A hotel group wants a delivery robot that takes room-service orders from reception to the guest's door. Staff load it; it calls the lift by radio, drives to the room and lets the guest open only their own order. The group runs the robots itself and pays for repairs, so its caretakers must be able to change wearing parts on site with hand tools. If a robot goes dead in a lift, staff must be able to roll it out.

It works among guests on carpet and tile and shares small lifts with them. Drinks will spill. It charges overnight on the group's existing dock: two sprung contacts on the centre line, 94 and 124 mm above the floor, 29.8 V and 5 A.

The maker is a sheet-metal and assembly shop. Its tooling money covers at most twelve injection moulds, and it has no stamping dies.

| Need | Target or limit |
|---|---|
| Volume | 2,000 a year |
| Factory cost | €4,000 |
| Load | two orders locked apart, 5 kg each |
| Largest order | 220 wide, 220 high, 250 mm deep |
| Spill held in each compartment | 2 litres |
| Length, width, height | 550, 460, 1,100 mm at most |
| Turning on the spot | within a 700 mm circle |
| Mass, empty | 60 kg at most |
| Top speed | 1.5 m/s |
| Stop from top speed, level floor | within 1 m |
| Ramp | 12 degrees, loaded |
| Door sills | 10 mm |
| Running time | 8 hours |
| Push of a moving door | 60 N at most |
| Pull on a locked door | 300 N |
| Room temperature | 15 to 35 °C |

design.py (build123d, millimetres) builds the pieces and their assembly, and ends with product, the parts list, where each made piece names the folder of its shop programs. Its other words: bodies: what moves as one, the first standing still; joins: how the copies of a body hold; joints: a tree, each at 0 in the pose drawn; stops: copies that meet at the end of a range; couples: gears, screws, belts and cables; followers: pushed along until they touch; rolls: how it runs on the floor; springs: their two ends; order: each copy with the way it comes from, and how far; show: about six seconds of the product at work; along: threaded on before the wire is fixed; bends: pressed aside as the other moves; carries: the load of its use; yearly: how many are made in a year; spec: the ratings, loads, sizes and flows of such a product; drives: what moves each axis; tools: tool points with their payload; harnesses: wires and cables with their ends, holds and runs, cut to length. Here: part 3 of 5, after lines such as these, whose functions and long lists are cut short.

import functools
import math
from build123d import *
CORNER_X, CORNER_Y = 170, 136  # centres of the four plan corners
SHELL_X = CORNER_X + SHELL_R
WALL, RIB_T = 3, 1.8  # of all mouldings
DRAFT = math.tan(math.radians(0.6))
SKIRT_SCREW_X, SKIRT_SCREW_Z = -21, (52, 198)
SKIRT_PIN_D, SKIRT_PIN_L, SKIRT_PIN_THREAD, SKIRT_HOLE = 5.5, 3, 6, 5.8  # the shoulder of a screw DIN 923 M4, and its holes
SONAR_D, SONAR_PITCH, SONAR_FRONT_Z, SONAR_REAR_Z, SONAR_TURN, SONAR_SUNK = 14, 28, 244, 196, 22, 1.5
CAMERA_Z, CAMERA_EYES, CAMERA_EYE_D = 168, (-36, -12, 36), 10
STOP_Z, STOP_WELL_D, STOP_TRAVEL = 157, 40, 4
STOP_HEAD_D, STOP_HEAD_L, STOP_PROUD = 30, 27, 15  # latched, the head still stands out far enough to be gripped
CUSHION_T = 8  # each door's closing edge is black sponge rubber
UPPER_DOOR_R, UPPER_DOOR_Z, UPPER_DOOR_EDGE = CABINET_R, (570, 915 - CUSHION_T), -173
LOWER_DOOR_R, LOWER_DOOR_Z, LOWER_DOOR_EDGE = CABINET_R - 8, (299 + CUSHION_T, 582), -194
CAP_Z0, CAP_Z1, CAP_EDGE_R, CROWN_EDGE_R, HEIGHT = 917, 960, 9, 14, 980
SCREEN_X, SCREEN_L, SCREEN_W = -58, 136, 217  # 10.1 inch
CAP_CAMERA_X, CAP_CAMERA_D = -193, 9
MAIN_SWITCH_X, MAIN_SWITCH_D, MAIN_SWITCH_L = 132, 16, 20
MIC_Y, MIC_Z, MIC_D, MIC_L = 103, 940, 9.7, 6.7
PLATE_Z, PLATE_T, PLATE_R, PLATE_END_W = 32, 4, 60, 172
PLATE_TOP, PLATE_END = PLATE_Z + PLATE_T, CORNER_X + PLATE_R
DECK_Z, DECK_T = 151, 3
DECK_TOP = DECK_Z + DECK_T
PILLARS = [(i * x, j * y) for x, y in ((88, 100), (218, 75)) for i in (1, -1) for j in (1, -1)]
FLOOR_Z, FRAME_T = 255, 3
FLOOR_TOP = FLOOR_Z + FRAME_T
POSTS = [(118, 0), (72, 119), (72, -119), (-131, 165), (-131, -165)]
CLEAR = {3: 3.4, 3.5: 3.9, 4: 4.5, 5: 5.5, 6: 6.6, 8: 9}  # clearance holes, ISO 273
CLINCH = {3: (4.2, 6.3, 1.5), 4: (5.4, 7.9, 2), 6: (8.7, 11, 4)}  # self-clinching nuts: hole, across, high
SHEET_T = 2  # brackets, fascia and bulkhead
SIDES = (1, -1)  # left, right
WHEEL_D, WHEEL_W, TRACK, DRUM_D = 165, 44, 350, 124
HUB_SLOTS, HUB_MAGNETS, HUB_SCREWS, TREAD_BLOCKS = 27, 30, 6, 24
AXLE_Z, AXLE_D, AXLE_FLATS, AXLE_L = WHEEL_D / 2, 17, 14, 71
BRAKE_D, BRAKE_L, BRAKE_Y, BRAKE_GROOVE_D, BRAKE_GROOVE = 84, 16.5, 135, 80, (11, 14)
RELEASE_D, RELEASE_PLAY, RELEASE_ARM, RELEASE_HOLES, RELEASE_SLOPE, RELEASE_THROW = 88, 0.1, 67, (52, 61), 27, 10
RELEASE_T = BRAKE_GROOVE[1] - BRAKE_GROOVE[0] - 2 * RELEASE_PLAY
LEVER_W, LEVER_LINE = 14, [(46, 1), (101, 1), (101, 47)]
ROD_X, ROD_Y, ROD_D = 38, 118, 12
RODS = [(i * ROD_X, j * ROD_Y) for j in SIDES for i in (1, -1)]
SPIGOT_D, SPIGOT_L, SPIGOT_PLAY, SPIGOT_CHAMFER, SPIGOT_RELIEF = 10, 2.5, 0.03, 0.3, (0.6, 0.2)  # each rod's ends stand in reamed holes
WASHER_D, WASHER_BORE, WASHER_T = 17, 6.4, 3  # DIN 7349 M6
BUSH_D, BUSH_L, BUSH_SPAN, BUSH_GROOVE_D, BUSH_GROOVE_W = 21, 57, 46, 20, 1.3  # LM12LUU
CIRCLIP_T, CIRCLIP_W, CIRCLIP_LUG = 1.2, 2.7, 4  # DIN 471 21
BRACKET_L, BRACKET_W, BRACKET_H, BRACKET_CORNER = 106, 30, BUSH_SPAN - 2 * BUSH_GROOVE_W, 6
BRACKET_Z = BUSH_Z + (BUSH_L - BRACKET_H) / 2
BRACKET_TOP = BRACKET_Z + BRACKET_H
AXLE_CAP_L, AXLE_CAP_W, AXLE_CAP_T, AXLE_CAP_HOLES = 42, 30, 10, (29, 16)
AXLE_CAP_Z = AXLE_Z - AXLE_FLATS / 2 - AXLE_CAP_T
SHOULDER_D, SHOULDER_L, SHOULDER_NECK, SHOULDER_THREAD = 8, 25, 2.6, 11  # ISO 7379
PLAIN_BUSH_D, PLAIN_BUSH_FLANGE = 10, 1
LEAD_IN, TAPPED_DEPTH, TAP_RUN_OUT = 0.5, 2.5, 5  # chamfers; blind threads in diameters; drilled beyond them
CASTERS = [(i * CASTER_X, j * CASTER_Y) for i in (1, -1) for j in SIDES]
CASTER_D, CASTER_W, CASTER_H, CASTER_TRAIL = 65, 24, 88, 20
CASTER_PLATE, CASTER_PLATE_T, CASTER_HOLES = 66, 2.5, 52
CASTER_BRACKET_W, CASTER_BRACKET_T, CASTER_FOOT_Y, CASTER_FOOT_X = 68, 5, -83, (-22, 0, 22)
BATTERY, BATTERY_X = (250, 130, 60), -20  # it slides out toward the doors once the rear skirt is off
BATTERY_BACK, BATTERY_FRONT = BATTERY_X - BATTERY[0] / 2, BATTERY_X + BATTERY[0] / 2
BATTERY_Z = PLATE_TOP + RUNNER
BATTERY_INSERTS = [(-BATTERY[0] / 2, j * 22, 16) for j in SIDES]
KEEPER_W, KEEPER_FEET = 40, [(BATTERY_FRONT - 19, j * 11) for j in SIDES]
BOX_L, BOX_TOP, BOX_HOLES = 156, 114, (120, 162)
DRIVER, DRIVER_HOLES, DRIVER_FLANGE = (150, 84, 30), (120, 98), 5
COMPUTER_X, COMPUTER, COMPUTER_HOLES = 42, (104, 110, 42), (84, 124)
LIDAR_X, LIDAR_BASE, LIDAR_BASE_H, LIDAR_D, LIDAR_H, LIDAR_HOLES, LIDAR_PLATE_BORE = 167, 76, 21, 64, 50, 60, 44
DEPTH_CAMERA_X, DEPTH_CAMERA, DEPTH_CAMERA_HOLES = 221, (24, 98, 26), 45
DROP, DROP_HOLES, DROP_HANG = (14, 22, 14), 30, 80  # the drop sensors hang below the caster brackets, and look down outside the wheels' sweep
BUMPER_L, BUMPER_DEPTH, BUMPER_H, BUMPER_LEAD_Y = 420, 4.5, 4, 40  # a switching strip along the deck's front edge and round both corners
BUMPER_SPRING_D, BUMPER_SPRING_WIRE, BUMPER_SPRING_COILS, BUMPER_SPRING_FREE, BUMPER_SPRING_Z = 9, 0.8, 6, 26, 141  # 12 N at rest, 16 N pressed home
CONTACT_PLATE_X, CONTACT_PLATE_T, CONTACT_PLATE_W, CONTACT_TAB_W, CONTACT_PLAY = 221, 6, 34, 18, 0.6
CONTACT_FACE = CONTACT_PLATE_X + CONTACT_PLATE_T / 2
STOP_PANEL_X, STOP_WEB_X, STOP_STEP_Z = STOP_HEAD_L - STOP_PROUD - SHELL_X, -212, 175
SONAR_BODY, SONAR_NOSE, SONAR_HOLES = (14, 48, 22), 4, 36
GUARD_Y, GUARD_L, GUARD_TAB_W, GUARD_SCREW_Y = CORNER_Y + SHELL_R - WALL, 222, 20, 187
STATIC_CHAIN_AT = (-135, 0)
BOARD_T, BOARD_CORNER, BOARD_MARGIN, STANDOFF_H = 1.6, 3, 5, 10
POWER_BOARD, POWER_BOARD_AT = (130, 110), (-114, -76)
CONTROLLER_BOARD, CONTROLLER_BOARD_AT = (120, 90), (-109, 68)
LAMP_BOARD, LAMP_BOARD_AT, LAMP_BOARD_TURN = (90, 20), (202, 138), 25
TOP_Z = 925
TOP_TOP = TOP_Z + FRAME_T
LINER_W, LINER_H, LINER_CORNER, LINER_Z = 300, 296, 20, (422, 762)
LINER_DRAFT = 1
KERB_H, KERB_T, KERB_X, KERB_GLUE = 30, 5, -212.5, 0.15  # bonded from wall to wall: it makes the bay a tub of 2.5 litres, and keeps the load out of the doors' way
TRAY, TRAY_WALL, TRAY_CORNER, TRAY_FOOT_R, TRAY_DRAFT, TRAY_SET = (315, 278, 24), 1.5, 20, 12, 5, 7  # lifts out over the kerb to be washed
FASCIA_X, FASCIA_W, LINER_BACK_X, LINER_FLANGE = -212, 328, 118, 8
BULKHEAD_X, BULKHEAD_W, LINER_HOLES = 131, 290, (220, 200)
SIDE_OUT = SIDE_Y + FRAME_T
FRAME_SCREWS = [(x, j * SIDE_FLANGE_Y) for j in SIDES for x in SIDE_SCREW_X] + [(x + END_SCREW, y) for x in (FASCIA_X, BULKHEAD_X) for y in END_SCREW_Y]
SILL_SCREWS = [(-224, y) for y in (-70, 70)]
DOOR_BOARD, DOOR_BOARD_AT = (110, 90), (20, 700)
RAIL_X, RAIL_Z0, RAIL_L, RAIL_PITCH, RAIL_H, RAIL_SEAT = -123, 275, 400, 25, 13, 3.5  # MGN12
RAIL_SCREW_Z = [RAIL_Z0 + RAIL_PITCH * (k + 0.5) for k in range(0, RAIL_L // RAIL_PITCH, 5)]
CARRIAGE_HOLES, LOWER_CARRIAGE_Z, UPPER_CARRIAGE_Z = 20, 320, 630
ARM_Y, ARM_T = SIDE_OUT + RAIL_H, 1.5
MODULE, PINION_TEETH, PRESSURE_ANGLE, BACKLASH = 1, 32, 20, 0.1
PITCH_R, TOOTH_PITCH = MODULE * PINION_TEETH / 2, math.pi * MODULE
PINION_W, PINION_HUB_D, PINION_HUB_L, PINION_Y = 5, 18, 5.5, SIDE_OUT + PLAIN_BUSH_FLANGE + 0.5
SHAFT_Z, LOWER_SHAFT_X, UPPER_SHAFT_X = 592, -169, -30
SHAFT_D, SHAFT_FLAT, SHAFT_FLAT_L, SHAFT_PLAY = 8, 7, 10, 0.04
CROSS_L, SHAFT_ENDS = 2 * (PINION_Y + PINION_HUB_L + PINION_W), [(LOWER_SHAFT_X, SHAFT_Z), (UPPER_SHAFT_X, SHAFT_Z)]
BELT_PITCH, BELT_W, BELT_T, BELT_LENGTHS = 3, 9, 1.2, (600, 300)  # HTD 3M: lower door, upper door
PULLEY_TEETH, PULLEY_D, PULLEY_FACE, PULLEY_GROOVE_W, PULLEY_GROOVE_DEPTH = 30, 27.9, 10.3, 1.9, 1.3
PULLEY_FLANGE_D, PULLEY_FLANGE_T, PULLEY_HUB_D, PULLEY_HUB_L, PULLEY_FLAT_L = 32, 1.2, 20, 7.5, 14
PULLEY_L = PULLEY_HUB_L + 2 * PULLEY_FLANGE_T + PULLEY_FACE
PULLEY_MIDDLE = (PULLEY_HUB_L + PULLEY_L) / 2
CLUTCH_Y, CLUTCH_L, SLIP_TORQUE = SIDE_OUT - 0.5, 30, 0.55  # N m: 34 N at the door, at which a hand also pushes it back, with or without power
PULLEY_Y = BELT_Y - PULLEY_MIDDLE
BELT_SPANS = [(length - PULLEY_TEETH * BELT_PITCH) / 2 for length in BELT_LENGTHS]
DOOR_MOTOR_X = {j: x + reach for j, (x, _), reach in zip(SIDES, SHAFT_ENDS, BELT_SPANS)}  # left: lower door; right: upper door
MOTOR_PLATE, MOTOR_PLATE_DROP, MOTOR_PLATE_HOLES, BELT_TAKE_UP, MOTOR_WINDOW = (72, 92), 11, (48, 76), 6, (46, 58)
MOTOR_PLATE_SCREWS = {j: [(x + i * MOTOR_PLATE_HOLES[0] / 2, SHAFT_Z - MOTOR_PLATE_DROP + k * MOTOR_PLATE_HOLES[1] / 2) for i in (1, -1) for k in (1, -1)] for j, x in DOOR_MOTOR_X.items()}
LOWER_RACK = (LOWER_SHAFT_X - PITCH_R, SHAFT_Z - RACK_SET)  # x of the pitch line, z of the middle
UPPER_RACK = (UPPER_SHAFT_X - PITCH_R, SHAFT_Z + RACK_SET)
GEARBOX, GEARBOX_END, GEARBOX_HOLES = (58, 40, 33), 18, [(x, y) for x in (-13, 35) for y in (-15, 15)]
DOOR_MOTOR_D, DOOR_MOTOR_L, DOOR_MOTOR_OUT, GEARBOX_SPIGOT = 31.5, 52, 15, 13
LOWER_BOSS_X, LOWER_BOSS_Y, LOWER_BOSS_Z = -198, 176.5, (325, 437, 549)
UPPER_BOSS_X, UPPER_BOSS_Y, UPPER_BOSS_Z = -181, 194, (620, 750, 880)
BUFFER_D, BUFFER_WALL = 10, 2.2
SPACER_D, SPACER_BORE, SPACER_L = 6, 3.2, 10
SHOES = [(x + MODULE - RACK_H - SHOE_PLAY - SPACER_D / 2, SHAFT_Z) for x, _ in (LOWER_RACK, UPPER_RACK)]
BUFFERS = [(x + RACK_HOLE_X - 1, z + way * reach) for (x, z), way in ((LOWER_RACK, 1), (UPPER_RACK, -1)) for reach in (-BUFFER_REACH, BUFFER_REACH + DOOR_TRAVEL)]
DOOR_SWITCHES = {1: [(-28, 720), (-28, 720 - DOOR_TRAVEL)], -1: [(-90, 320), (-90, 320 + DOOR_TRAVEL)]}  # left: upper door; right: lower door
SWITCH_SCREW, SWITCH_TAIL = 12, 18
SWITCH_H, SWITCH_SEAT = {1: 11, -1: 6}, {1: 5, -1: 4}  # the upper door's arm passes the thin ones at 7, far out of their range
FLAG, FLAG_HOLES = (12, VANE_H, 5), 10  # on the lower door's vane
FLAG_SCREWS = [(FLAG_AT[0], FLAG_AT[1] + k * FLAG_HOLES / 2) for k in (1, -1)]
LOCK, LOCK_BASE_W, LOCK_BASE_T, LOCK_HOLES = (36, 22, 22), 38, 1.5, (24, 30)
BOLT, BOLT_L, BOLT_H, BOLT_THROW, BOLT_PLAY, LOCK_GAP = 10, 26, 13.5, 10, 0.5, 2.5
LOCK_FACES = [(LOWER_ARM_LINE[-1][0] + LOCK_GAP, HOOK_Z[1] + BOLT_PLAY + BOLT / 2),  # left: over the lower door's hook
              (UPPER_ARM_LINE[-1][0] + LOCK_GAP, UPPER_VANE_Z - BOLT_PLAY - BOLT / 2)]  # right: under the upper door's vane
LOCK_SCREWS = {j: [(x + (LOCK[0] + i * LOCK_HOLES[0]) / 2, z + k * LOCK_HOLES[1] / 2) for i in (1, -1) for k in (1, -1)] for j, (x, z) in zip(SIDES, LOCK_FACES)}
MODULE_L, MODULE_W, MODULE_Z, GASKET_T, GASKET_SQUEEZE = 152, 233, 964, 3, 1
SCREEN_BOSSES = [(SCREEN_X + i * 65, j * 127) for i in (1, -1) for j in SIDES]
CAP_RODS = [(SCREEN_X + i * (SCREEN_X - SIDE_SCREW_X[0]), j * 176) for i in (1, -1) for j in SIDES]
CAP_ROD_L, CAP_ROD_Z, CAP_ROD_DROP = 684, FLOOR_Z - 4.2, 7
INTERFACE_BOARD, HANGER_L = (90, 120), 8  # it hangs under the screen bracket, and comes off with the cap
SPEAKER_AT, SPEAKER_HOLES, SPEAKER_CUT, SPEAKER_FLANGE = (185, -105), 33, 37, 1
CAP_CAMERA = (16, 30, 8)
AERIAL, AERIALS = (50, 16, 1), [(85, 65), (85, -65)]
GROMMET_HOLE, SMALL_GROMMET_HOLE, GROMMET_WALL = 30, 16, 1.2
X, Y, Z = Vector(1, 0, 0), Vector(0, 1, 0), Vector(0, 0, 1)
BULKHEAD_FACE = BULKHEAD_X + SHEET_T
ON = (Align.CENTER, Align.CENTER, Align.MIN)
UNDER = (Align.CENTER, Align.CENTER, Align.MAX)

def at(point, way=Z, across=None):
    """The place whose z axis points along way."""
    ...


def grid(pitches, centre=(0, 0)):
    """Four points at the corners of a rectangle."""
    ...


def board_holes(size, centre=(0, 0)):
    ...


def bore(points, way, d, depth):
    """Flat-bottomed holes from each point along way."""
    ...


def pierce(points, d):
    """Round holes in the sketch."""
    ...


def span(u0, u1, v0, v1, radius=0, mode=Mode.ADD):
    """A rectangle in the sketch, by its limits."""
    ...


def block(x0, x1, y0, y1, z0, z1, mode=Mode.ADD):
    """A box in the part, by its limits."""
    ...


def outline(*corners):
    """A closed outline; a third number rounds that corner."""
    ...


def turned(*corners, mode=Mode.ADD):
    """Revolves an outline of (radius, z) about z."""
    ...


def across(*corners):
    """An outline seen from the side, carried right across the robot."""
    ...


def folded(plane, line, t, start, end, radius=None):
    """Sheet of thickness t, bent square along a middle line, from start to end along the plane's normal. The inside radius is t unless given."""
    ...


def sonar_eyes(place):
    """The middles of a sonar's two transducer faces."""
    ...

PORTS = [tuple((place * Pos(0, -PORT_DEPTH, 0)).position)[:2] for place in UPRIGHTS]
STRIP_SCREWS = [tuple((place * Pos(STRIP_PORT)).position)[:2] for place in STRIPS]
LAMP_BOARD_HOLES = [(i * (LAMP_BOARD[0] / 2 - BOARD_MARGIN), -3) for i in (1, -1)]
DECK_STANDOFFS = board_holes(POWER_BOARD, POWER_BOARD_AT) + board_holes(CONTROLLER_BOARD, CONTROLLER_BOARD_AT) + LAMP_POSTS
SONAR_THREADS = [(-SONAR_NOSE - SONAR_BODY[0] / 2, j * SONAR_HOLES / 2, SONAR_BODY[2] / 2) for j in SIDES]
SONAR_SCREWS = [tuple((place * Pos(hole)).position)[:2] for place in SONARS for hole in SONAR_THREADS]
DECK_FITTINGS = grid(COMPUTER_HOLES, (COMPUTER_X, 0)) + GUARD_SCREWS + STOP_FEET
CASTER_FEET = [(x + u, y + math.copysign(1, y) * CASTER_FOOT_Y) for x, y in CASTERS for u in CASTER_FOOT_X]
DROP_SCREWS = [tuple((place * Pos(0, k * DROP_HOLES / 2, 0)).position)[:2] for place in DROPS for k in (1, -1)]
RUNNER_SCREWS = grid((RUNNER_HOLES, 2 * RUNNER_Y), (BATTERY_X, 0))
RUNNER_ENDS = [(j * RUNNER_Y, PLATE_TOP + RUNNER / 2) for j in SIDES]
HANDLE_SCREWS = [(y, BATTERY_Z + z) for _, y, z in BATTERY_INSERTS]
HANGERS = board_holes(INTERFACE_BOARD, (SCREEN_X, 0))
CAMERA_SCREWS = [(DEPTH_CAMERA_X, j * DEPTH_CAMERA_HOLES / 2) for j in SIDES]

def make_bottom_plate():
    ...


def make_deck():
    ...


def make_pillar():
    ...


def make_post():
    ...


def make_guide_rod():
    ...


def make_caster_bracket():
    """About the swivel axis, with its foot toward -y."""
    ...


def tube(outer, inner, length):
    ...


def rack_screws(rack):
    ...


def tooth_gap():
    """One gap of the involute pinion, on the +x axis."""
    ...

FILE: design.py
def make_pinion():
    """Hub on z = 0, set screw along +y."""
    with BuildPart() as pinion:
        with BuildSketch(Plane.XY.offset(PINION_HUB_L)):
            Circle(PITCH_R + MODULE)
            with PolarLocations(0, PINION_TEETH, start_angle=180 / PINION_TEETH):
                add(tooth_gap(), mode=Mode.SUBTRACT)
        extrude(amount=PINION_W)
        Cylinder(PINION_HUB_D / 2, PINION_HUB_L, align=ON)
        turned((0, 0), (SHAFT_D / 2 + 0.3, 0), (SHAFT_D / 2, 0.3), (SHAFT_D / 2, PINION_HUB_L + PINION_W), (0, PINION_HUB_L + PINION_W), mode=Mode.SUBTRACT)
        bore([(0, 0, PINION_HUB_L / 2)], Y, 3, PINION_HUB_D)
    return pinion.part


def make_cross_shaft():
    """About its middle, with a flat on +y for each pinion and for the pulley."""
    r, end, pulley = (SHAFT_D - SHAFT_PLAY) / 2, CROSS_L / 2, PULLEY_Y + PULLEY_HUB_L / 2
    with BuildPart() as shaft:
        Cylinder(r, CROSS_L)
        chamfer(shaft.edges().filter_by(GeomType.CIRCLE), LEAD_IN)
        for z0, z1 in ((-end, SHAFT_FLAT_L - end), (pulley - PULLEY_FLAT_L / 2, pulley + PULLEY_FLAT_L / 2), (end - SHAFT_FLAT_L, end)):
            block(-r, r, SHAFT_FLAT - SHAFT_D / 2, r, z0, z1, Mode.SUBTRACT)
    return shaft.part


def make_motor_plate():
    """About the motor's shaft, with +x downward. Its slots tighten the belt."""
    with BuildPart() as plate:
        with BuildSketch():
            with Locations((MOTOR_PLATE_DROP, 0)):
                RectangleRounded(*MOTOR_PLATE[::-1], 5)
                with GridLocations(*MOTOR_PLATE_HOLES[::-1], 2, 2):
                    SlotCenterToCenter(BELT_TAKE_UP, CLEAR[4], rotation=90, mode=Mode.SUBTRACT)
            pierce([(0, 0)], GEARBOX_SPIGOT + 1)
            pierce(GEARBOX_HOLES, CLEAR[4])
        extrude(amount=FRAME_T)
    return plate.part


def make_door_buffer():
    return tube(BUFFER_D, BUFFER_D - 2 * BUFFER_WALL, SPACER_L)


def make_switch_flag():
    with BuildPart() as flag:
        with BuildSketch():
            Rectangle(*FLAG[:2])
            pierce([(0, k * FLAG_HOLES / 2) for k in (1, -1)], 3)
        extrude(amount=FLAG[2])
    return flag.part


# ================================================================ bare circuit boards
def bare_board(size, holes):
    with BuildPart() as board:
        with BuildSketch():
            RectangleRounded(*size, BOARD_CORNER)
            pierce(holes, 3.2)
        extrude(amount=BOARD_T)
    return board.part


def make_power_board():
    return bare_board(POWER_BOARD, board_holes(POWER_BOARD))


def make_controller_board():
    return bare_board(CONTROLLER_BOARD, board_holes(CONTROLLER_BOARD))


def make_door_board():
    return bare_board(DOOR_BOARD, board_holes(DOOR_BOARD))


def make_lamp_board():
    return bare_board(LAMP_BOARD, LAMP_BOARD_HOLES)


# ================================================================ bought units
# Sockets: plug, middle of the mouth, way out and way of the pin row, in the unit's own frame.
PLUG_SIZES = {"XT60": (15.9, 8.6, 8), "MR30": (12.1, 5.9, 6), "RJ45": (13.9, 13.4, 13), "USB-A": (16.4, 8.4, 12), "JST VH 2": (8.3, 8.9, 7), "JST XH 2": (7.7, 6.1, 5),
              "JST XH 3": (10.2, 6.1, 5), "JST XH 4": (12.7, 6.1, 5), "JST PH 2": (6.2, 4.9, 4.5), "JST PH 4": (10.2, 4.9, 4.5), "JST PH 7": (16.2, 4.9, 4.5), "DF13 20": (27, 3.6, 2.8)}
SOCKETS = {
    "Battery": {"out": ("XT60", (-BATTERY[0] / 2, -51, 30), -X, Y), "bus": ("JST XH 3", (-BATTERY[0] / 2, 51, 30), -X, Y)},
    "Servo driver": {"power": ("XT60", (-DRIVER[0] / 2, -24, 12), -X, Y), "can": ("JST XH 3", (-DRIVER[0] / 2, 24, 12), -X, Y),
                     "enable": ("JST XH 4", (-DRIVER[0] / 2, 2, 12), -X, Y), **{f"brake {j}": ("JST PH 2", (DRIVER[0] / 2, j * 31, 4.5), X, Y) for j in SIDES},
                     **{f"phases {j}": ("MR30", (DRIVER[0] / 2, j * 31, 14), X, Y) for j in SIDES}, **{f"encoder {j}": ("JST PH 7", (DRIVER[0] / 2, j * 12, 14), X, Y) for j in SIDES}},
    "Computer": {"power": ("JST VH 2", (-COMPUTER[0] / 2, -35, 24), -X, Y), "serial": ("JST XH 3", (-COMPUTER[0] / 2, 35, 24), -X, Y), "lidar": ("USB-A", (10, COMPUTER[1] / 2, 14), Y, X),
                 "camera": ("USB-A", (16, -COMPUTER[1] / 2, 14), -Y, X), "network": ("RJ45", (-14, -COMPUTER[1] / 2, 24), -Y, X)},
    "Sonar": {"plug": ("JST PH 4", (-SONAR_NOSE - SONAR_BODY[0], 0, -6), -X, Y)},
    "Screen": {"display": ("DF13 20", (-MODULE_L / 2, -40, 5), -X, Y), "touch": ("JST PH 4", (-MODULE_L / 2, 0, 5), -X, Y)},
    "Interface board": {"network": ("RJ45", (INTERFACE_BOARD[0] / 2, -18, 9), X, Y), "power": ("JST XH 2", (INTERFACE_BOARD[0] / 2, 42, 5.5), X, Y),
                        "speaker": ("JST PH 2", (INTERFACE_BOARD[0] / 2, 18, 5), X, Y), "microphone": ("JST PH 2", (INTERFACE_BOARD[0] / 2, -42, 5), X, Y),
                        "display": ("DF13 20", (-INTERFACE_BOARD[0] / 2, 32, 4), -X, Y), "touch": ("JST PH 4", (-INTERFACE_BOARD[0] / 2, 0, 5), -X, Y),
                        "camera": ("JST PH 4", (-INTERFACE_BOARD[0] / 2, -25, 5), -X, Y)},
}


def sockets(unit):
    for plug, mouth, out, row in SOCKETS[unit].values():
        w, h, deep = PLUG_SIZES[plug]
        with Locations(at(mouth, out, row)):
            Box(w + 2, h + 2, deep + 2, align=UNDER)
            Box(w, h, deep, align=UNDER, mode=Mode.SUBTRACT)
            with Locations((0, 0, -1)):  # contacts
                Box(w - 4, h / 6, deep, align=UNDER)


HUB_BEARING_Z = (-21, 9)  # two sealed bearings 6003


def make_hub_stator():
    """Axle, spider, encoder and slotted core. The wheel's axis is z, outward"""
    with BuildPart() as stator:
        with BuildSketch():
            Circle(52)
            Circle(32, mode=Mode.SUBTRACT)
            with PolarLocations(45, HUB_SLOTS):
                Rectangle(16, 4.5, mode=Mode.SUBTRACT)
        extrude(amount=11, both=True)
        turned((0, 19), (0, -9), (4.5, -9), (4.5, -AXLE_L), (AXLE_D / 2 - LEAD_IN, -AXLE_L), (AXLE_D / 2, LEAD_IN - AXLE_L), (AXLE_D / 2, -11), (11, -11), (11, -8), (26, -8), (26, -2),
               (33, -2), (33, 2), (11, 2), (11, 9), (AXLE_D / 2, 9), (AXLE_D / 2, 19))
        for k in (1, -1):
            block(-AXLE_D, AXLE_D, k * AXLE_FLATS / 2, k * AXLE_D, -AXLE_L, ROD_Y + BRACKET_W / 2 - TRACK / 2, Mode.SUBTRACT)
    return stator.part

def make_hub_winding():
    with BuildPart() as winding:
        for z in (11, -15):
            turned((38, z), (49, z), (49, z + 4), (38, z + 4))
        with PolarLocations(43.5, HUB_SLOTS):
            Box(10, 4.5, 22)
    return winding.part


def make_hub_rotor():
    """Drum with its magnets, and both covers."""
    r = DRUM_D / 2
    with BuildPart() as rotor:
        turned((0, 22), (22, 22), (26, 20), (r, 20), (r, -20), (26, -20), (22, -23), (9, -23), (9, -21.5), (15.5, -21.5), (15.5, -21), (17.5, -21), (17.5, -11), (21, -11), (23, -17),
               (55.5, -17), (55.5, 17), (23, 17), (21, 9), (17.5, 9), (17.5, 19), (15.5, 19), (15.5, 20), (0, 20))
        with PolarLocations(54.2, HUB_MAGNETS):
            Box(3.2, 10, 22)
        with Locations((0, 0, -20)), PolarLocations(58.5, HUB_SCREWS):  # cover screws
            Cylinder(2.8, 1.5, align=UNDER)
    return rotor.part


def make_hub_brake():
    """Coil housing, armature and pressure plate, fixed on the axle. Springs close it; its 24 V coil opens it."""
    r, groove, (z0, z1), back = BRAKE_D / 2, BRAKE_GROOVE_D / 2, BRAKE_GROOVE, BRAKE_Y - TRACK / 2
    with BuildPart() as brake:
        turned(*[(u, back + z) for u, z in ((AXLE_D / 2, 0), (r - 1, 0), (r, 1), (r, z0), (groove, z0), (groove, z1), (r, z1), (r, BRAKE_L), (AXLE_D / 2, BRAKE_L))])
    return brake.part


def make_brake_release():
    """The brake's own cam ring, with its outer face on z = 0. Turned, it lifts the armature and opens a switch in the coil's lead."""
    with BuildPart() as ring:
        with BuildSketch():
            Circle(RELEASE_D / 2)
            span(0, RELEASE_ARM, -LEVER_W / 2, LEVER_W / 2, 3)
            Circle(BRAKE_GROOVE_D / 2 + RELEASE_PLAY / 2, mode=Mode.SUBTRACT)
            pierce([(x, 0) for x in RELEASE_HOLES], CLEAR[3])
        extrude(amount=-RELEASE_T)
    return ring.part


def make_hub_bearing():
    return tube(35, AXLE_D, 10)


def make_tyre():
    r, half = WHEEL_D / 2, WHEEL_W / 2
    grooves = [c for z in (-7, 7) for c in ((r, z - 1.2), (r - 2, z - 1), (r - 2, z + 1), (r, z + 1.2))]
    with BuildPart() as tyre:
        turned((DRUM_D / 2, -half), (r, -half, 8), *grooves, (r, half, 8), (DRUM_D / 2, half))
        with Locations((0, 0, half - 5), (0, 0, 5 - half)), PolarLocations(r, TREAD_BLOCKS, start_angle=180 / TREAD_BLOCKS):
            Box(5, 2.5, 12, mode=Mode.SUBTRACT)
    return tyre.part


def make_guide_bush():
    r, inner, groove = BUSH_D / 2, ROD_D / 2 + 0.02, (BUSH_L - BUSH_SPAN) / 2
    end = [(inner, 0.6), (r - 1.8, 0.6), (r - 1.8, 0), (r - 0.4, 0), (r, 0.4),  # the seal lies inside the sleeve
           (r, groove), (BUSH_GROOVE_D / 2, groove), (BUSH_GROOVE_D / 2, groove + BUSH_GROOVE_W), (r, groove + BUSH_GROOVE_W)]
    with BuildPart() as bush:
        turned(*end, *[(u, BUSH_L - z) for u, z in end[::-1]])
    return bush.part


def make_circlip():
    """Its gap points to +x."""
    inner = BUSH_GROOVE_D / 2
    with BuildPart() as ring:
        with BuildSketch():
            with Locations((-0.2 * CIRCLIP_W, 0)):
                Circle(inner + 0.8 * CIRCLIP_W)
            span(0, BUSH_D, -1.5 * CIRCLIP_LUG, 1.5 * CIRCLIP_LUG)
            Circle(inner + CIRCLIP_LUG, mode=Mode.INTERSECT)
            Circle(inner, mode=Mode.SUBTRACT)
            span(0, BUSH_D, -CIRCLIP_LUG / 2, CIRCLIP_LUG / 2, mode=Mode.SUBTRACT)
            pierce([(inner + 1.3, k * CIRCLIP_LUG) for k in (1, -1)], 2)
        extrude(amount=CIRCLIP_T)
    return ring.part


def make_shoulder_screw():
    """The shoulder's end is z = 0."""
    r, top = (SHOULDER_D - SHAFT_PLAY) / 2, SHOULDER_L + 5.5
    with BuildPart() as screw:
        turned((0, -SHOULDER_THREAD), (2.4, -SHOULDER_THREAD), (3, 0.6 - SHOULDER_THREAD), (3, -SHOULDER_NECK), (2.3, -SHOULDER_NECK), (2.3, 0), (r - 0.2, 0), (r, 0.2),
               (r, SHOULDER_L), (6.5, SHOULDER_L), (6.5, top, 0.5), (0, top))
        with BuildSketch(Plane.XY.offset(top)):
            RegularPolygon(2, 6, major_radius=False)
        extrude(amount=-3.3, mode=Mode.SUBTRACT)
    return screw.part


def make_rod_washer():
    return tube(WASHER_D, WASHER_BORE, WASHER_T)


CASTER_CROWN, CASTER_AXLE = -11, (-CASTER_TRAIL, 0, CASTER_D / 2 - CASTER_H)


def make_caster_plate():
    with BuildPart() as plate:
        with BuildSketch():
            RectangleRounded(CASTER_PLATE, CASTER_PLATE, 6)
            pierce(grid((CASTER_HOLES,) * 2), CLEAR[5])
        extrude(amount=-CASTER_PLATE_T)
        turned((0, -1), (17, -1), (22, -6.5), (4, -6.5), (4, CASTER_CROWN - 2.1), (6.5, CASTER_CROWN - 2.1), (5, CASTER_CROWN - 4), (0, CASTER_CROWN - 4))  # ball race and king pin
    return plate.part


def make_caster_fork():
    inside = CASTER_W + 3
    with BuildPart() as fork:
        add(folded(Plane.YZ, [(j * (inside / 2 + 1), z) for j, z in ((-1, -CASTER_H), (-1, CASTER_CROWN - 1), (1, CASTER_CROWN - 1), (1, -CASTER_H))], 2, -40, 30))
        add(across((22, 0), (22, -20), (-14, CASTER_AXLE[2] - 8, 6), (-30, CASTER_AXLE[2] - 8, 7), (-22, 0)), mode=Mode.INTERSECT)
        turned((0, -6.6), (22, -6.6), (23, CASTER_CROWN), (0, CASTER_CROWN))
        bore([(0, 0, 0)], -Z, 8.1, 20)
        with BuildSketch(Plane(CASTER_AXLE, z_dir=Y).offset(inside / 2 + 2)):
            RegularPolygon(5, 6, major_radius=False)
        head = extrude(amount=3.5)
        mirror(head, Plane.XZ)
        with Locations(at(CASTER_AXLE, Y)):
            Cylinder(3, inside + 4)
    return fork.part


def make_caster_wheel():
    r, half = CASTER_D / 2, CASTER_W / 2
    flank = [(3.05, half + 1.3), (8, half + 1.3), (9, half - 4), (22, half - 4), (23, half), (r, half, 5)]
    with BuildPart() as wheel:
        turned(*flank, *[(c[0], -c[1], *c[2:]) for c in flank[::-1]])
    return wheel.part


def make_battery():
    with BuildPart() as battery:
        Box(*BATTERY, align=ON)
        fillet(battery.edges(), 4)
        bore(BATTERY_INSERTS, X, 5, 8)
        sockets("Battery")
    return battery.part


def finned_case(unit, size, holes, d, flange):
    """A fanless case with cooling fins on top and a screw flange on each side."""
    with BuildPart() as case:
        Box(*size, align=ON)
        with BuildSketch():
            RectangleRounded(size[0], holes[1] + 10, 3)
            pierce(grid(holes), d)
        extrude(amount=flange)
        with Locations((0, 0, size[2])), GridLocations(0, 8, 1, int(size[1] / 8) - 1):
            Box(size[0], 5, 6, align=UNDER, mode=Mode.SUBTRACT)
        sockets(unit)
    return case.part


def make_servo_driver():
    return finned_case("Servo driver", DRIVER, DRIVER_HOLES, 4, DRIVER_FLANGE)


def make_computer():
    return finned_case("Computer", COMPUTER, COMPUTER_HOLES, CLEAR[4], SHEET_T)


def make_lidar():
    r = LIDAR_D / 2
    with BuildPart() as lidar:
        with BuildSketch():
            RectangleRounded(LIDAR_BASE, LIDAR_BASE, 10)
        extrude(amount=LIDAR_BASE_H)
        turned((0, LIDAR_BASE_H), (r, LIDAR_BASE_H), (r, 33), (r - 1, 34), (r - 2, LIDAR_H, 3), (0, LIDAR_H))
        bore([(x, y, 0) for x, y in grid((LIDAR_HOLES,) * 2)], Z, 3, 6)
    return lidar.part


def make_depth_camera():
    with BuildPart() as camera:
        Box(*DEPTH_CAMERA, align=ON)
        fillet(camera.edges().filter_by(Axis.X), 6)
        with Locations([at((0, y, CAMERA_Z - DECK_TOP), X) for y in CAMERA_EYES]):
            Cylinder(CAMERA_EYE_D / 2, SHELL_X - 1 - DEPTH_CAMERA_X, align=ON)
        bore([(0, y, 0) for _, y in CAMERA_SCREWS], Z, 3, 6)
    return camera.part


def make_sonar():
    """The transducers' faces lie on x = 0."""
    with BuildPart() as sonar:
        with Locations((-SONAR_NOSE - SONAR_BODY[0] / 2, 0, 0)):
            Box(*SONAR_BODY)
        with Locations([at(p, -X) for p in sonar_eyes(Pos())]):
            Cylinder(SONAR_D / 2, SONAR_NOSE, align=ON)
        bore(sonar_eyes(Pos()), -X, SONAR_D - 3, 0.6)
        bore(SONAR_THREADS, -Z, 3, 7)
        sockets("Sonar")
    return sonar.part


def make_drop_sensor():
    with BuildPart() as sensor:
        with BuildSketch():
            SlotCenterToCenter(DROP_HOLES, 8, rotation=90)
            pierce([(0, j * DROP_HOLES / 2) for j in SIDES], CLEAR[3])
        extrude(amount=SHEET_T)
        Box(*DROP, align=ON)
        bore([(0, j * 4.5, DROP[2]) for j in SIDES], -Z, 6, 1)
    return sensor.part


def make_bumper_strip():
    """Its adhesive back lies on the deck's edge."""
    wrap = math.degrees((BUMPER_L / 2 - CORNER_Y) / PLATE_R)
    nose = PLATE_END + BUMPER_DEPTH
    section = outline((PLATE_END, 0), (nose, 0, 1.8), (nose, BUMPER_H, 1.8), (PLATE_END, BUMPER_H))
    with BuildPart() as strip:
        extrude(Plane.XZ * section, CORNER_Y, both=True)
        for j in SIDES:
            revolve(Plane.XZ.offset(-j * CORNER_Y) * section, Axis((CORNER_X, j * CORNER_Y, 0), j * Z), wrap)
    return strip.part


def make_static_chain():
    """Bead chain on an eyelet, which leads static charge to the floor."""
    with BuildPart() as chain:
        with BuildSketch():
            span(-16, 4.5, -4.5, 4.5, 4)
            pierce([(0, 0)], 4.3)
        extrude(amount=-1)
        with Locations((-12, 0, -1)):
            Cylinder(0.6, 28, align=UNDER)
        with Locations([(-12, 0, -5 - 4 * k) for k in range(7)]):
            Cylinder(1.5, 2.6)
    return chain.part


def make_stop_body():
    with BuildPart() as body:
        turned((0, -9.5), (8, -9.5), (8, 0), (10, 0), (10, 5, 1.2), (6.7, 5), (6.7, 0), (0, 0))
    return body.part


def make_stop_head():
    with BuildPart() as head:
        turned((0, STOP_TRAVEL), (6.6, STOP_TRAVEL), (6.6, 13), (STOP_HEAD_D / 2, 13, 1.5), (STOP_HEAD_D / 2, STOP_HEAD_L, 4), (0, STOP_HEAD_L))
        with PolarLocations(STOP_HEAD_D / 2 + 1, 16):  # flutes for the fingers
            Cylinder(1.6, STOP_HEAD_L, align=ON, mode=Mode.SUBTRACT)
        with BuildSketch(Plane.XY.offset(STOP_HEAD_L)):  # arrows that show the way to turn
            for a in (0, 120, 240):
                SlotArc(CenterArc((0, 0), 5.7, a, 60), 1)
            with PolarLocations(5.7, 3):
                RegularPolygon(2.1, 3, rotation=30)
        extrude(amount=-0.7, mode=Mode.SUBTRACT)
    return head.part


def make_stop_nut():
    with BuildPart() as nut:
        with BuildSketch(Plane.XY.offset(-SHEET_T)):
            Circle(10)
            pierce([(0, 0)], 16)
            with PolarLocations(10, 12):
                Circle(1, mode=Mode.SUBTRACT)
        extrude(amount=-4)
    return nut.part


STOP_TAGS, STOP_TAG_Z = grid((8.8, 13.4)), -34


def make_stop_contacts():
    with BuildPart() as contacts:
        block(-10, 10, -10, 10, -15.5, -9.5)
        block(-8.7, 8.7, -8.9, 8.9, -28, -15.5)
        with Locations([(x, y, STOP_TAG_Z) for x, y in STOP_TAGS]):
            Box(2.8, 0.5, 6, align=ON)
    return contacts.part


def make_main_switch():
    r = MAIN_SWITCH_D / 2
    with BuildPart() as switch:
        turned((0, -MAIN_SWITCH_L), (r - 1, -MAIN_SWITCH_L), (r - 1, -12), (r, -12), (r, 0), (r + 1.5, 0), (r + 0.5, 1.5), (6.1, 1.5), (6.1, -5.5), (0, -5.5))
    return switch.part


def make_main_switch_button():
    with BuildPart() as button:
        turned((0, -3.5), (6, -3.5), (6, 1.5, 0.5), (0, 1.5))
    return button.part


def make_rail():
    """Along x from 0, standing on z = 0."""
    with BuildPart() as rail:
        extrude(Plane.YZ * rail_section(0), RAIL_L, dir=X)
        holes = [(RAIL_PITCH * (k + 0.5), 0, 8) for k in range(RAIL_L // RAIL_PITCH)]
        bore(holes, -Z, 3.5, 8)
        bore(holes, -Z, 6, 8 - RAIL_SEAT)
    return rail.part


def rail_section(play):
    half = [(6 + play, 0), (6 + play, 3.6), (5 + play, 4.6), (5 + play, 5.4), (6 + play, 6.4), (6 + play, 8 + play)]
    return outline(*half, *[(-u, v) for u, v in half[::-1]])


def make_carriage():
    with BuildPart() as carriage:
        block(-16.2, 16.2, -13.5, 13.5, 3, RAIL_H)
        block(-22.7, 22.7, -13, 13, 3, RAIL_H - 0.5)
        extrude(Plane.YZ * rail_section(0.04), 30, both=True, mode=Mode.SUBTRACT)
        bore([(x, y, RAIL_H) for x, y in grid((CARRIAGE_HOLES,) * 2)], -Z, 3, 4.2)
    return carriage.part


def make_door_motor():
    """Mounting face on z = 0, output along z, motor toward +x."""
    length, width, height = GEARBOX
    with BuildPart() as motor:
        with BuildSketch():
            span(-GEARBOX_END, length - GEARBOX_END, -width / 2, width / 2, 3)
        extrude(amount=-height)
        Cylinder(GEARBOX_SPIGOT / 2, 1, align=ON)
        with Locations(at((length - GEARBOX_END, 0, -height / 2), X)):
            Cylinder(DOOR_MOTOR_D / 2, DOOR_MOTOR_L, align=ON)
        fillet(motor.faces().sort_by(Axis.X)[-1].edges(), 1.5)
        bore([(0, 0, 1)], -Z, SHAFT_D + 0.1, height - 1)
        bore([(x, y, 0) for x, y in GEARBOX_HOLES], -Z, 4, 6)
    return motor.part


def make_door_motor_shaft():
    r, low = (SHAFT_D - SHAFT_PLAY) / 2, 2.1 - GEARBOX[2]
    with BuildPart() as shaft:
        turned((0, low), (r - 0.4, low), (r, low + 0.4), (r, DOOR_MOTOR_OUT - 0.4), (r - 0.4, DOOR_MOTOR_OUT), (0, DOOR_MOTOR_OUT))
        block(-r, r, SHAFT_FLAT - SHAFT_D / 2, r, DOOR_MOTOR_OUT - 12, DOOR_MOTOR_OUT, Mode.SUBTRACT)
    return shaft.part


def make_pulley():
    """Hub on z = 0, set screw along +y."""
    with BuildPart() as pulley:
        with BuildSketch(Plane.XY.offset(PULLEY_MIDDLE)):
            Circle(PULLEY_D / 2)
            with PolarLocations(PULLEY_D / 2, PULLEY_TEETH):
                SlotOverall(2 * PULLEY_GROOVE_DEPTH, PULLEY_GROOVE_W, mode=Mode.SUBTRACT)
        extrude(amount=PULLEY_FACE / 2, both=True)
        with Locations((0, 0, PULLEY_HUB_L), (0, 0, PULLEY_L - PULLEY_FLANGE_T)):
            Cylinder(PULLEY_FLANGE_D / 2, PULLEY_FLANGE_T, align=ON)
        Cylinder(PULLEY_HUB_D / 2, PULLEY_HUB_L, align=ON)
        bore([(0, 0, 0)], Z, SHAFT_D, PULLEY_L)
        bore([(0, 0, PULLEY_HUB_L / 2)], Y, 4, PULLEY_HUB_D)
    return pulley.part


def make_slip_clutch():
    nut = CLUTCH_L - 5
    with BuildPart() as clutch:
        add(make_pulley())
        turned((SHAFT_D / 2, PULLEY_L), (13, PULLEY_L), (13, PULLEY_L + 2), (8, PULLEY_L + 2), (12, nut - 1.8), (12, nut - 1), (8, nut), (SHAFT_D / 2, nut))
        with Locations((0, 0, nut)):
            add(make_nut(SHAFT_D, 17, CLUTCH_L - nut))
    return clutch.part


def belt(reach):
    with BuildPart() as loop:
        with BuildSketch(), Locations((reach / 2, 0)):
            SlotCenterToCenter(reach, PULLEY_D + 2 * BELT_T)
            SlotCenterToCenter(reach, PULLEY_D, mode=Mode.SUBTRACT)
        extrude(amount=BELT_W / 2, both=True)
    return loop.part


def make_lower_door_belt():
    return belt(BELT_SPANS[0])


def make_upper_door_belt():
    return belt(BELT_SPANS[1])


def make_shaft_bush():
    """The flange's underside is z = 0."""
    r = PLAIN_BUSH_D / 2
    with BuildPart() as bush:
        turned((SHAFT_D / 2, -4.5), (r - 0.4, -4.5), (r, -3.7), (r, 0), (7.5, 0), (7.5, PLAIN_BUSH_FLANGE), (SHAFT_D / 2 + 0.3, PLAIN_BUSH_FLANGE), (SHAFT_D / 2, 0.7))
    return bush.part


def make_buffer_spacer():
    with BuildPart() as spacer:
        add(tube(SPACER_D, SPACER_BORE, SPACER_L))
        chamfer(spacer.edges().filter_by(GeomType.CIRCLE), 0.2)
    return spacer.part


def door_sensor(side):
    """Senses above its origin; the lead leaves at +x."""
    with BuildPart() as switch:
        block(-6, SWITCH_TAIL, -6, 6, 0, SWITCH_H[side])
        bore([(SWITCH_SCREW, 0, 0)], Z, CLEAR[3], SWITCH_SEAT[side])
        bore([(SWITCH_SCREW, 0, SWITCH_SEAT[side])], Z, 6.5, 6)
    return switch.part


def make_door_sensor():
    return door_sensor(1)


def make_thin_door_sensor():
    return door_sensor(-1)


def make_door_lock():
    """Stands on z = 0; the bolt leaves its face, x = 0, toward +x."""
    length, width, height = LOCK
    way = BOLT / 2 + 0.1
    with BuildPart() as lock:
        with BuildSketch():
            span(-length, 0, -LOCK_BASE_W / 2, LOCK_BASE_W / 2, 2)
            pierce(grid(LOCK_HOLES, (-length / 2, 0)), CLEAR[3])
        extrude(amount=LOCK_BASE_T)
        block(-length, 0, -width / 2, width / 2, 0, height)
        fillet(lock.edges().filter_by(Axis.X).group_by(Axis.Z)[-1], 2)
        block(-BOLT_L, 0, -way, way, BOLT_H - way, BOLT_H + way, Mode.SUBTRACT)
    return lock.part


def make_lock_bolt():
    """Bevelled on +y, so that a closing door pushes it back."""
    with BuildPart() as bolt:
        with BuildSketch(Plane.XY.offset(BOLT_H)):
            add(outline((BOLT_THROW - BOLT_L, -BOLT / 2), (BOLT_THROW, -BOLT / 2), (BOLT_THROW, 1 - BOLT / 2), (1, BOLT / 2), (BOLT_THROW - BOLT_L, BOLT / 2)))
        extrude(amount=BOLT / 2, both=True)
    return bolt.part


MODEM_PORTS = [(-10, -j * 38, 6) for j in SIDES]


def make_interface_board():
    with BuildPart() as board:
        add(bare_board(INTERFACE_BOARD, board_holes(INTERFACE_BOARD)))
        block(-18, 18, -18, 18, BOARD_T, 11)  # heat sink
        with Locations((0, 0, 11)), GridLocations(0, 5, 1, 6):
            Box(36, 3, 6, align=UNDER, mode=Mode.SUBTRACT)
        for x, y, z in MODEM_PORTS:  # 4G and Wi-Fi cards
            block(x - 12, x + 30, y - 13, y + 13, BOARD_T, z)
        sockets("Interface board")
    return board.part


def make_speaker():
    with BuildPart() as speaker:
        with BuildSketch():
            RectangleRounded(40, 40, 3.5)
            pierce(grid((SPEAKER_HOLES,) * 2), 3.2)
        extrude(amount=SPEAKER_FLANGE)
        turned((0, -18), (15, -18), (15, -8), (18, 0), (18, 2), (0, 2))
        turned((0, -3), (5.5, -5), (14, 1.2), (17, 2), (0, 2), mode=Mode.SUBTRACT)
    return speaker.part


def make_cap_camera():
    with BuildPart() as camera:
        Box(*CAP_CAMERA, align=UNDER)
        Cylinder(CAP_CAMERA_D / 2, WALL, align=ON)
    return camera.part


def make_microphone():
    with BuildPart() as microphone:
        Cylinder(MIC_D / 2, MIC_L, align=UNDER)
    return microphone.part


def make_aerial():
    with BuildPart() as aerial:
        Box(*AERIAL, align=UNDER)
        Box(6, 6, 3, align=UNDER)
    return aerial.part


def make_grommet(hole, sheet):
    """A snap bushing with slit, barbed fingers. The sheet lies from z = 0 up."""
    r, inner, top = hole / 2 - 0.05, hole / 2 - GROMMET_WALL, sheet + 1.5
    with BuildPart() as grommet:
        turned((inner, -3.5), (r - 0.3, -3.5), (r + 0.5, -0.1), (r, -0.1), (r, sheet), (r + 2, sheet), (r + 2, top, 0.6), (inner, top, 1))
        with Locations((0, 0, sheet)), PolarLocations(r, 8):
            Box(4, 1, 10, align=UNDER, mode=Mode.SUBTRACT)
    return grommet.part


# ---------------------------------------------------------------- fasteners
HEADS = {"ISO7380": {3: (5.7, 1.65, 2), 4: (7.6, 2.2, 2.5), 5: (9.5, 2.75, 3), 6: (10.5, 3.3, 4), 8: (14, 4.4, 5)},
         "ISO4762": {3: (5.5, 3, 2.5), 4: (7, 4, 3), 6: (10, 6, 5)}, "TAPPING": {2.9: (5.5, 2.4, 2), 3.5: (6.6, 2.9, 2.5), 4.2: (8, 3.5, 3)}}  # across, high, key


@functools.cache
def make_screw(name):
    """The head bears on z = 0; a set screw hangs from z = 0."""
    standard, size = SCREWS[name].split()
    d, length = map(float, size.lstrip("M").split("x"))
    tip = (0.3, 0.8 * d) if standard == "TAPPING" else (0.39 * d, 0.11 * d)
    head, high, key = HEADS[standard][d] if standard in HEADS else (d, 0, d / 2)
    crown = {"ISO4026": [], "ISO4762": [(head / 2, 0), (head / 2, high, 0.3)]}.get(standard, [(head / 2, 0), (head / 2, high, 0.85 * high)])
    with BuildPart() as screw:
        turned((0, -length), (tip[0], -length), (d / 2, tip[1] - length), (d / 2, 0), *crown, (0, high))
        with BuildSketch(Plane.XY.offset(high)):
            RegularPolygon(key / 2, 6, major_radius=False)
        extrude(amount=-0.6 * (high or d), mode=Mode.SUBTRACT)
    return screw.part


def make_skirt_screw():
    """DIN 923 M4. The shoulder's end is z = 0."""
    r, top = SKIRT_PIN_D / 2, SKIRT_PIN_L + 2.4
    with BuildPart() as screw:
        turned((0, -SKIRT_PIN_THREAD), (1.6, -SKIRT_PIN_THREAD), (2, 0.4 - SKIRT_PIN_THREAD), (2, 0), (r, 0), (r, SKIRT_PIN_L), (4.25, SKIRT_PIN_L), (4.25, top, 0.8), (0, top))
        block(-5, 5, -0.5, 0.5, top - 1.2, top, Mode.SUBTRACT)
    return screw.part


def make_nut(d, flats, height):
    with BuildPart() as nut:
        with BuildSketch():
            RegularPolygon(flats / 2, 6, major_radius=False)
            pierce([(0, 0)], d)
        extrude(amount=height)
    return nut.part


def make_clinch_nut(d):
    hole, body, high = CLINCH[d]
    with BuildPart() as nut:
        turned((d / 2, -0.9), (hole / 2, -0.9), (hole / 2, 0), (body / 2, 0), (body / 2, high), (d / 2, high))
    return nut.part


def make_cap_rod():
    with BuildPart() as rod:
        Cylinder(2, CAP_ROD_L, align=UNDER)
        chamfer(rod.faces().sort_by(Axis.Z)[0].edges(), 0.45)
    return rod.part


def make_rod_head():
    """Dome nut DIN 1587 M4."""
    with BuildPart() as nut:
        add(make_nut(4, 7, 3.2))
        turned((2, 3.2), (3.3, 3.2), (3.3, 8, 3.1), (0, 8), (0, 4.8), (2, 4.8))
    return nut.part


def make_rod_collar():
    """Nylon-insert nut ISO 10511 M4, on which the loosened rod hangs."""
    with BuildPart() as nut:
        add(make_nut(4, 7, 3.2))
        turned((2, 3.2), (3.3, 3.2), (2.8, 5), (2, 5))
    return nut.part


def make_board_hanger():
    return tube(CLINCH[3][0], 3, HANGER_L)


def standoff(height):
    with BuildPart() as bar:
        turned((0, -6), (1.2, -6), (1.5, -5.7), (1.5, -0.75), (1.18, -0.75), (1.18, 0), (2.8, 0), (3.24, 0.44), (3.24, height - 0.44), (2.8, height), (0, height))
        with BuildSketch():
            RegularPolygon(2.75, 6, major_radius=False, rotation=30)
        extrude(amount=height, both=True, mode=Mode.INTERSECT)
        bore([(0, 0, height)], -Z, 3, 6)
    return bar.part


def make_standoff():
    return standoff(STANDOFF_H)


def make_drop_standoff():
    return standoff(DROP_HANG)


# ================================================================ where things are
def level(points, z, way=Z):
    return [at((x, y, z), way) for x, y in points]


def flank(points, y, sides=SIDES):
    """Places on the left and right, pointing outward."""
    return [at((x, j * y, z), j * Y) for j in sides for x, z in points]


WHEELS = [at((0, j * TRACK / 2, AXLE_Z), j * Y, X) for j in SIDES]
RELEASES = [wheel * Pos(0, 0, BRAKE_Y + BRAKE_GROOVE[1] - RELEASE_PLAY - TRACK / 2) * Rot(0, 0, j * (180 - RELEASE_SLOPE)) for j, wheel in zip(SIDES, WHEELS)]
CROSS_SHAFTS = [at((x, 0, z), j * Y, X) for j, (x, z) in zip(SIDES, SHAFT_ENDS)]
PINIONS = [shaft * Rot(0, turn, 0) * Pos(0, 0, PINION_Y) for shaft in CROSS_SHAFTS for turn in (0, 180)]
PULLEYS = [shaft * Pos(0, 0, PULLEY_Y) for shaft in CROSS_SHAFTS]
DOOR_DRIVES = [at((x, j * (SIDE_OUT + FRAME_T), SHAFT_Z), -j * Y, -Z) for j, x in DOOR_MOTOR_X.items()]
CLUTCHES = [drive * Pos(0, 0, SIDE_OUT + FRAME_T - CLUTCH_Y) for drive in DOOR_DRIVES]
CUSHIONS = [at((-CORNER_X - radius, 0, z), (k * DRAFT, 0, 1), (1, 0, -k * DRAFT)) * Pos(CORNER_X + radius, 0, min(k, 0) * CUSHION_T)
            for radius, z, k in ((LOWER_DOOR_R, LOWER_DOOR_Z[0], -1), (UPPER_DOOR_R, UPPER_DOOR_Z[1], 1))]
STOP = at((STOP_PANEL_X, 0, STOP_Z), -X, Y)
MAIN_SWITCH = Pos(MAIN_SWITCH_X, 0, HEIGHT)
LOCKS = [at((x, j * SIDE_OUT, z), j * Y, -X) for j, (x, z) in zip(SIDES, LOCK_FACES)]
BAY_FLOORS = [z - LINER_H / 2 + WALL for z in LINER_Z]
KERBS = [at((KERB_X, 0, z), X, Y) for z in BAY_FLOORS]
TRAYS = [Pos(FASCIA_X, 0, z) * Rot(0, -LINER_DRAFT, 0) * Pos(TRAY_SET + TRAY[0] / 2, 0, 0) for z in BAY_FLOORS]
SKIRT_NUTS = flank([(SKIRT_SCREW_X, z) for z in SKIRT_SCREW_Z], GUARD_Y)
CIRCLIPS = [at((x, y, z), Z, (x, 0, 0)) for x, y in RODS for z in (BRACKET_Z - CIRCLIP_T, BRACKET_TOP)]
ROD_WASHERS = level(RODS, PLATE_Z, -Z) + level(RODS, DECK_TOP)
UNITS = {"Battery": Pos(BATTERY_X, 0, BATTERY_Z), "Servo driver": Pos(0, 0, BOX_TOP), "Computer": Pos(COMPUTER_X, 0, DECK_TOP),
         "Screen": Pos(SCREEN_X, 0, MODULE_Z), "Interface board": at((SCREEN_X, 0, MODULE_Z - HANGER_L), -Z, X)}
STANDOFFS = level(DECK_STANDOFFS, DECK_TOP) + [at((BULKHEAD_FACE, y, z), X) for y, z in board_holes(DOOR_BOARD, DOOR_BOARD_AT)]
FLANGE_T = [FRAME_T] * 6 + [SHEET_T] * 4
CLINCH_NUTS = [at((x, y, z + k * t), k * Z) for (x, y), t in zip(FRAME_SCREWS, FLANGE_T) for z, k in ((FLOOR_TOP, 1), (TOP_Z, -1))]
CLINCH_NUTS += SKIRT_NUTS + level(CAP_RODS, TOP_TOP + SHEET_T)
CLINCH_NUTS += level(DECK_FITTINGS, DECK_Z, -Z)
CLINCHED = ["Left side plate-1"] * 6 + ["Right side plate-1"] * 6 + ["Fascia-1"] * 4 + ["Bulkhead-1"] * 4 + ["Wheel guard-1"] * 2 + ["Wheel guard-2"] * 2 + ["Screen bracket-1"] * 4
CLINCHED += ["Deck-1"] * len(DECK_FITTINGS)
CONTACT_BACK, NUT_H, RING_T = CONTACT_PLATE_X - CONTACT_PLATE_T / 2, 4.7, 0.8

# All metric screws are bought with a nylon locking patch, which their names leave out
FASTENERS = {
    "Plate screw": ("ISO7380 M6x16", level(PILLARS, PLATE_Z, -Z)),
    "Deck screw": ("ISO7380 M6x16", level(PILLARS, DECK_TOP)),
    "Rod screw": ("ISO7380 M6x16", [p * Pos(0, 0, WASHER_T) for p in ROD_WASHERS]),
    "Caster screw": ("ISO7380 M5x8", level([p for c in CASTERS for p in grid((CASTER_HOLES,) * 2, c)], CASTER_H - CASTER_PLATE_T, -Z)),
    "Caster foot screw": ("ISO7380 M6x14", level(CASTER_FEET, PLATE_TOP + CASTER_BRACKET_T)),
    "Axle screw": ("ISO4762 M6x20", level([p for j in SIDES for p in grid(AXLE_CAP_HOLES, (0, j * ROD_Y))], AXLE_CAP_Z, -Z)),
    "Battery screw": ("ISO7380 M5x8", [at((BATTERY_BACK - SHEET_T, y, z), -X) for y, z in HANDLE_SCREWS]),
    "Handle screw": ("ISO7380 M4x10", [at((BATTERY_BACK - SHEET_T, y, z), -X) for y, z in RUNNER_ENDS]),
    "Runner screw": ("ISO7380 M4x12", level(RUNNER_SCREWS, PLATE_Z, -Z)),
    "Bracket screw": ("ISO7380 M4x6", level(grid(BOX_HOLES) + KEEPER_FEET, PLATE_TOP + SHEET_T)),
    "Driver screw": ("ISO7380 M4x8", level(grid(DRIVER_HOLES), BOX_TOP - SHEET_T, -Z)),
    "Drop sensor screw": ("ISO7380 M3x6", level(DROP_SCREWS, DECK_Z - DROP_HANG - SHEET_T, -Z)),
    "Lever screw": ("ISO7380 M3x5", [place * at((x, 0, -RELEASE_T), -Z) for place in RELEASES for x in RELEASE_HOLES]),
    "Spring pilot screw": ("ISO4762 M4x6", [at((CONTACT_FACE, 0, BUMPER_SPRING_Z), X)]),

    "Chain screw": ("ISO7380 M4x6", level([STATIC_CHAIN_AT], PLATE_Z - 1, -Z)),
    "Post screw": ("ISO7380 M8x16", level(POSTS, DECK_Z, -Z) + level(POSTS, FLOOR_TOP)),
    "Lidar screw": ("ISO7380 M3x10", level(grid((LIDAR_HOLES,) * 2, (LIDAR_X, 0)), DECK_Z, -Z)),
    "Camera screw": ("ISO7380 M3x8", level(CAMERA_SCREWS, DECK_Z, -Z)),
    "Deck fitting screw": ("ISO7380 M4x8", level(DECK_FITTINGS, DECK_TOP + SHEET_T)),
    "Board screw": ("ISO7380 M3x6", [p * Pos(0, 0, STANDOFF_H + BOARD_T) for p in STANDOFFS] + level(HANGERS, MODULE_Z - HANGER_L - BOARD_T, -Z)),
    "Sonar screw": ("ISO7380 M3x8", level(SONAR_SCREWS[:6], FLOOR_TOP) + level(SONAR_SCREWS[6:], SONAR_REAR_Z + SONAR_BODY[2] / 2 + SHEET_T)),
    "Upright screw": ("ISO7380 M5x16", level(PORTS, FLOOR_Z, -Z) + level(PORTS, TOP_TOP)),
    "Frame screw": ("ISO7380 M4x10", level(FRAME_SCREWS, FLOOR_Z, -Z) + level(FRAME_SCREWS, TOP_TOP)),
    "Rail screw": ("ISO4762 M3x8", flank([(RAIL_X, z) for z in RAIL_SCREW_Z], SIDE_OUT + RAIL_SEAT)),
    "Gearbox screw": ("ISO7380 M4x8", [drive * Pos(x, y, FRAME_T) for drive in DOOR_DRIVES for x, y in GEARBOX_HOLES]),
    "Pinion set screw": ("ISO4026 M3x6", [p * at((0, PINION_HUB_D / 2, PINION_HUB_L / 2), Y) for p in PINIONS]),
    "Shaft set screw": ("ISO4026 M4x6", [p * at((0, SHAFT_FLAT - SHAFT_D / 2 + 6, PULLEY_HUB_L / 2), Y) for p in PULLEYS + CLUTCHES]),
    "Motor plate screw": ("ISO7380 M4x10", [p for j in SIDES for p in flank(MOTOR_PLATE_SCREWS[j], SIDE_OUT + FRAME_T, [j])]),
    "Switch screw": ("ISO7380 M3x8", [p for j in SIDES for p in flank([(x, z - SWITCH_SCREW) for x, z in DOOR_SWITCHES[j]], SIDE_OUT + SWITCH_SEAT[j], [j])]),
    "Buffer screw": ("ISO7380 M3x14", flank(BUFFERS, SIDE_OUT + SPACER_L)),
    "Shoe screw": ("ISO7380 M3x14", flank(SHOES, SIDE_OUT + SPACER_L)),
    "Lock screw": ("ISO7380 M3x5", [p for j in SIDES for p in flank(LOCK_SCREWS[j], SIDE_OUT + LOCK_BASE_T, [j])]),
    "Flag screw": ("ISO7380 M3x6", flank(FLAG_SCREWS, ARM_Y + ARM_T, [-1])),
    "Finger guard screw": ("TAPPING 3.5x13", level(STRIP_SCREWS, FLOOR_Z, -Z)),
    "Carriage screw": ("ISO7380 M3x5", [p for z in (LOWER_CARRIAGE_Z, UPPER_CARRIAGE_Z) for p in flank(grid((CARRIAGE_HOLES,) * 2, (RAIL_X, z)), ARM_Y + ARM_T)]),
    "Rack screw": ("ISO7380 M3x8", [p for rack in (LOWER_RACK, UPPER_RACK) for p in flank(rack_screws(rack), ARM_Y + ARM_T)]),
    "Door screw": ("TAPPING 2.9x9.5", [at((x + ARM_T, j * y, z), X) for x, y, heights in ((LOWER_BOSS_X, LOWER_BOSS_Y, LOWER_BOSS_Z), (UPPER_BOSS_X, UPPER_BOSS_Y, UPPER_BOSS_Z))
                                       for j in SIDES for z in heights]),
    "Liner screw": ("TAPPING 4.2x13", [at((BULKHEAD_FACE, y, z), X) for middle in LINER_Z for y, z in grid(LINER_HOLES, (0, middle))]),
    "Sill screw": ("TAPPING 4.2x16", level(SILL_SCREWS, FLOOR_Z, -Z)),
    "Speaker screw": ("ISO7380 M3x6", level(grid((SPEAKER_HOLES,) * 2, SPEAKER_AT), TOP_TOP + SPEAKER_FLANGE)),
    "Screen screw": ("TAPPING 3.5x13", level(SCREEN_BOSSES, MODULE_Z - SHEET_T, -Z)),
}
SCREWS = {name: size for name, (size, _) in FASTENERS.items()}


def screws(name):
    return [place * make_screw(name) for place in FASTENERS[name][1]]


def copies(piece, places):
    return [place * piece for place in places]


if __name__ == "__main__":
    assembly = Compound(children=[
        Pos(0, 0, PLATE_Z) * make_bottom_plate(),  # Bottom plate-1
        Pos(0, 0, DECK_Z) * make_deck(),  # Deck-1
        *copies(make_pillar(), level(PILLARS, PLATE_TOP)),  # Pillar
        *copies(make_post(), level(POSTS, DECK_TOP)),  # Post
        *copies(make_caster_bracket(), [Pos(x, y, 0) * Rot(0, 0, 0 if y > 0 else 180) for x, y in CASTERS]),  # Caster bracket
        *copies(make_caster_plate(), level(CASTERS, CASTER_H)),  # Caster plate
        *copies(make_caster_fork(), level(CASTERS, CASTER_H)),  # Caster fork
        *copies(make_caster_wheel(), [p * at(CASTER_AXLE, Y) for p in level(CASTERS, CASTER_H)]),  # Caster wheel
        *copies(make_guide_rod(), level(RODS, PLATE_TOP - SPIGOT_L)),  # Guide rod
        *copies(make_rod_washer(), ROD_WASHERS),  # Rod washer
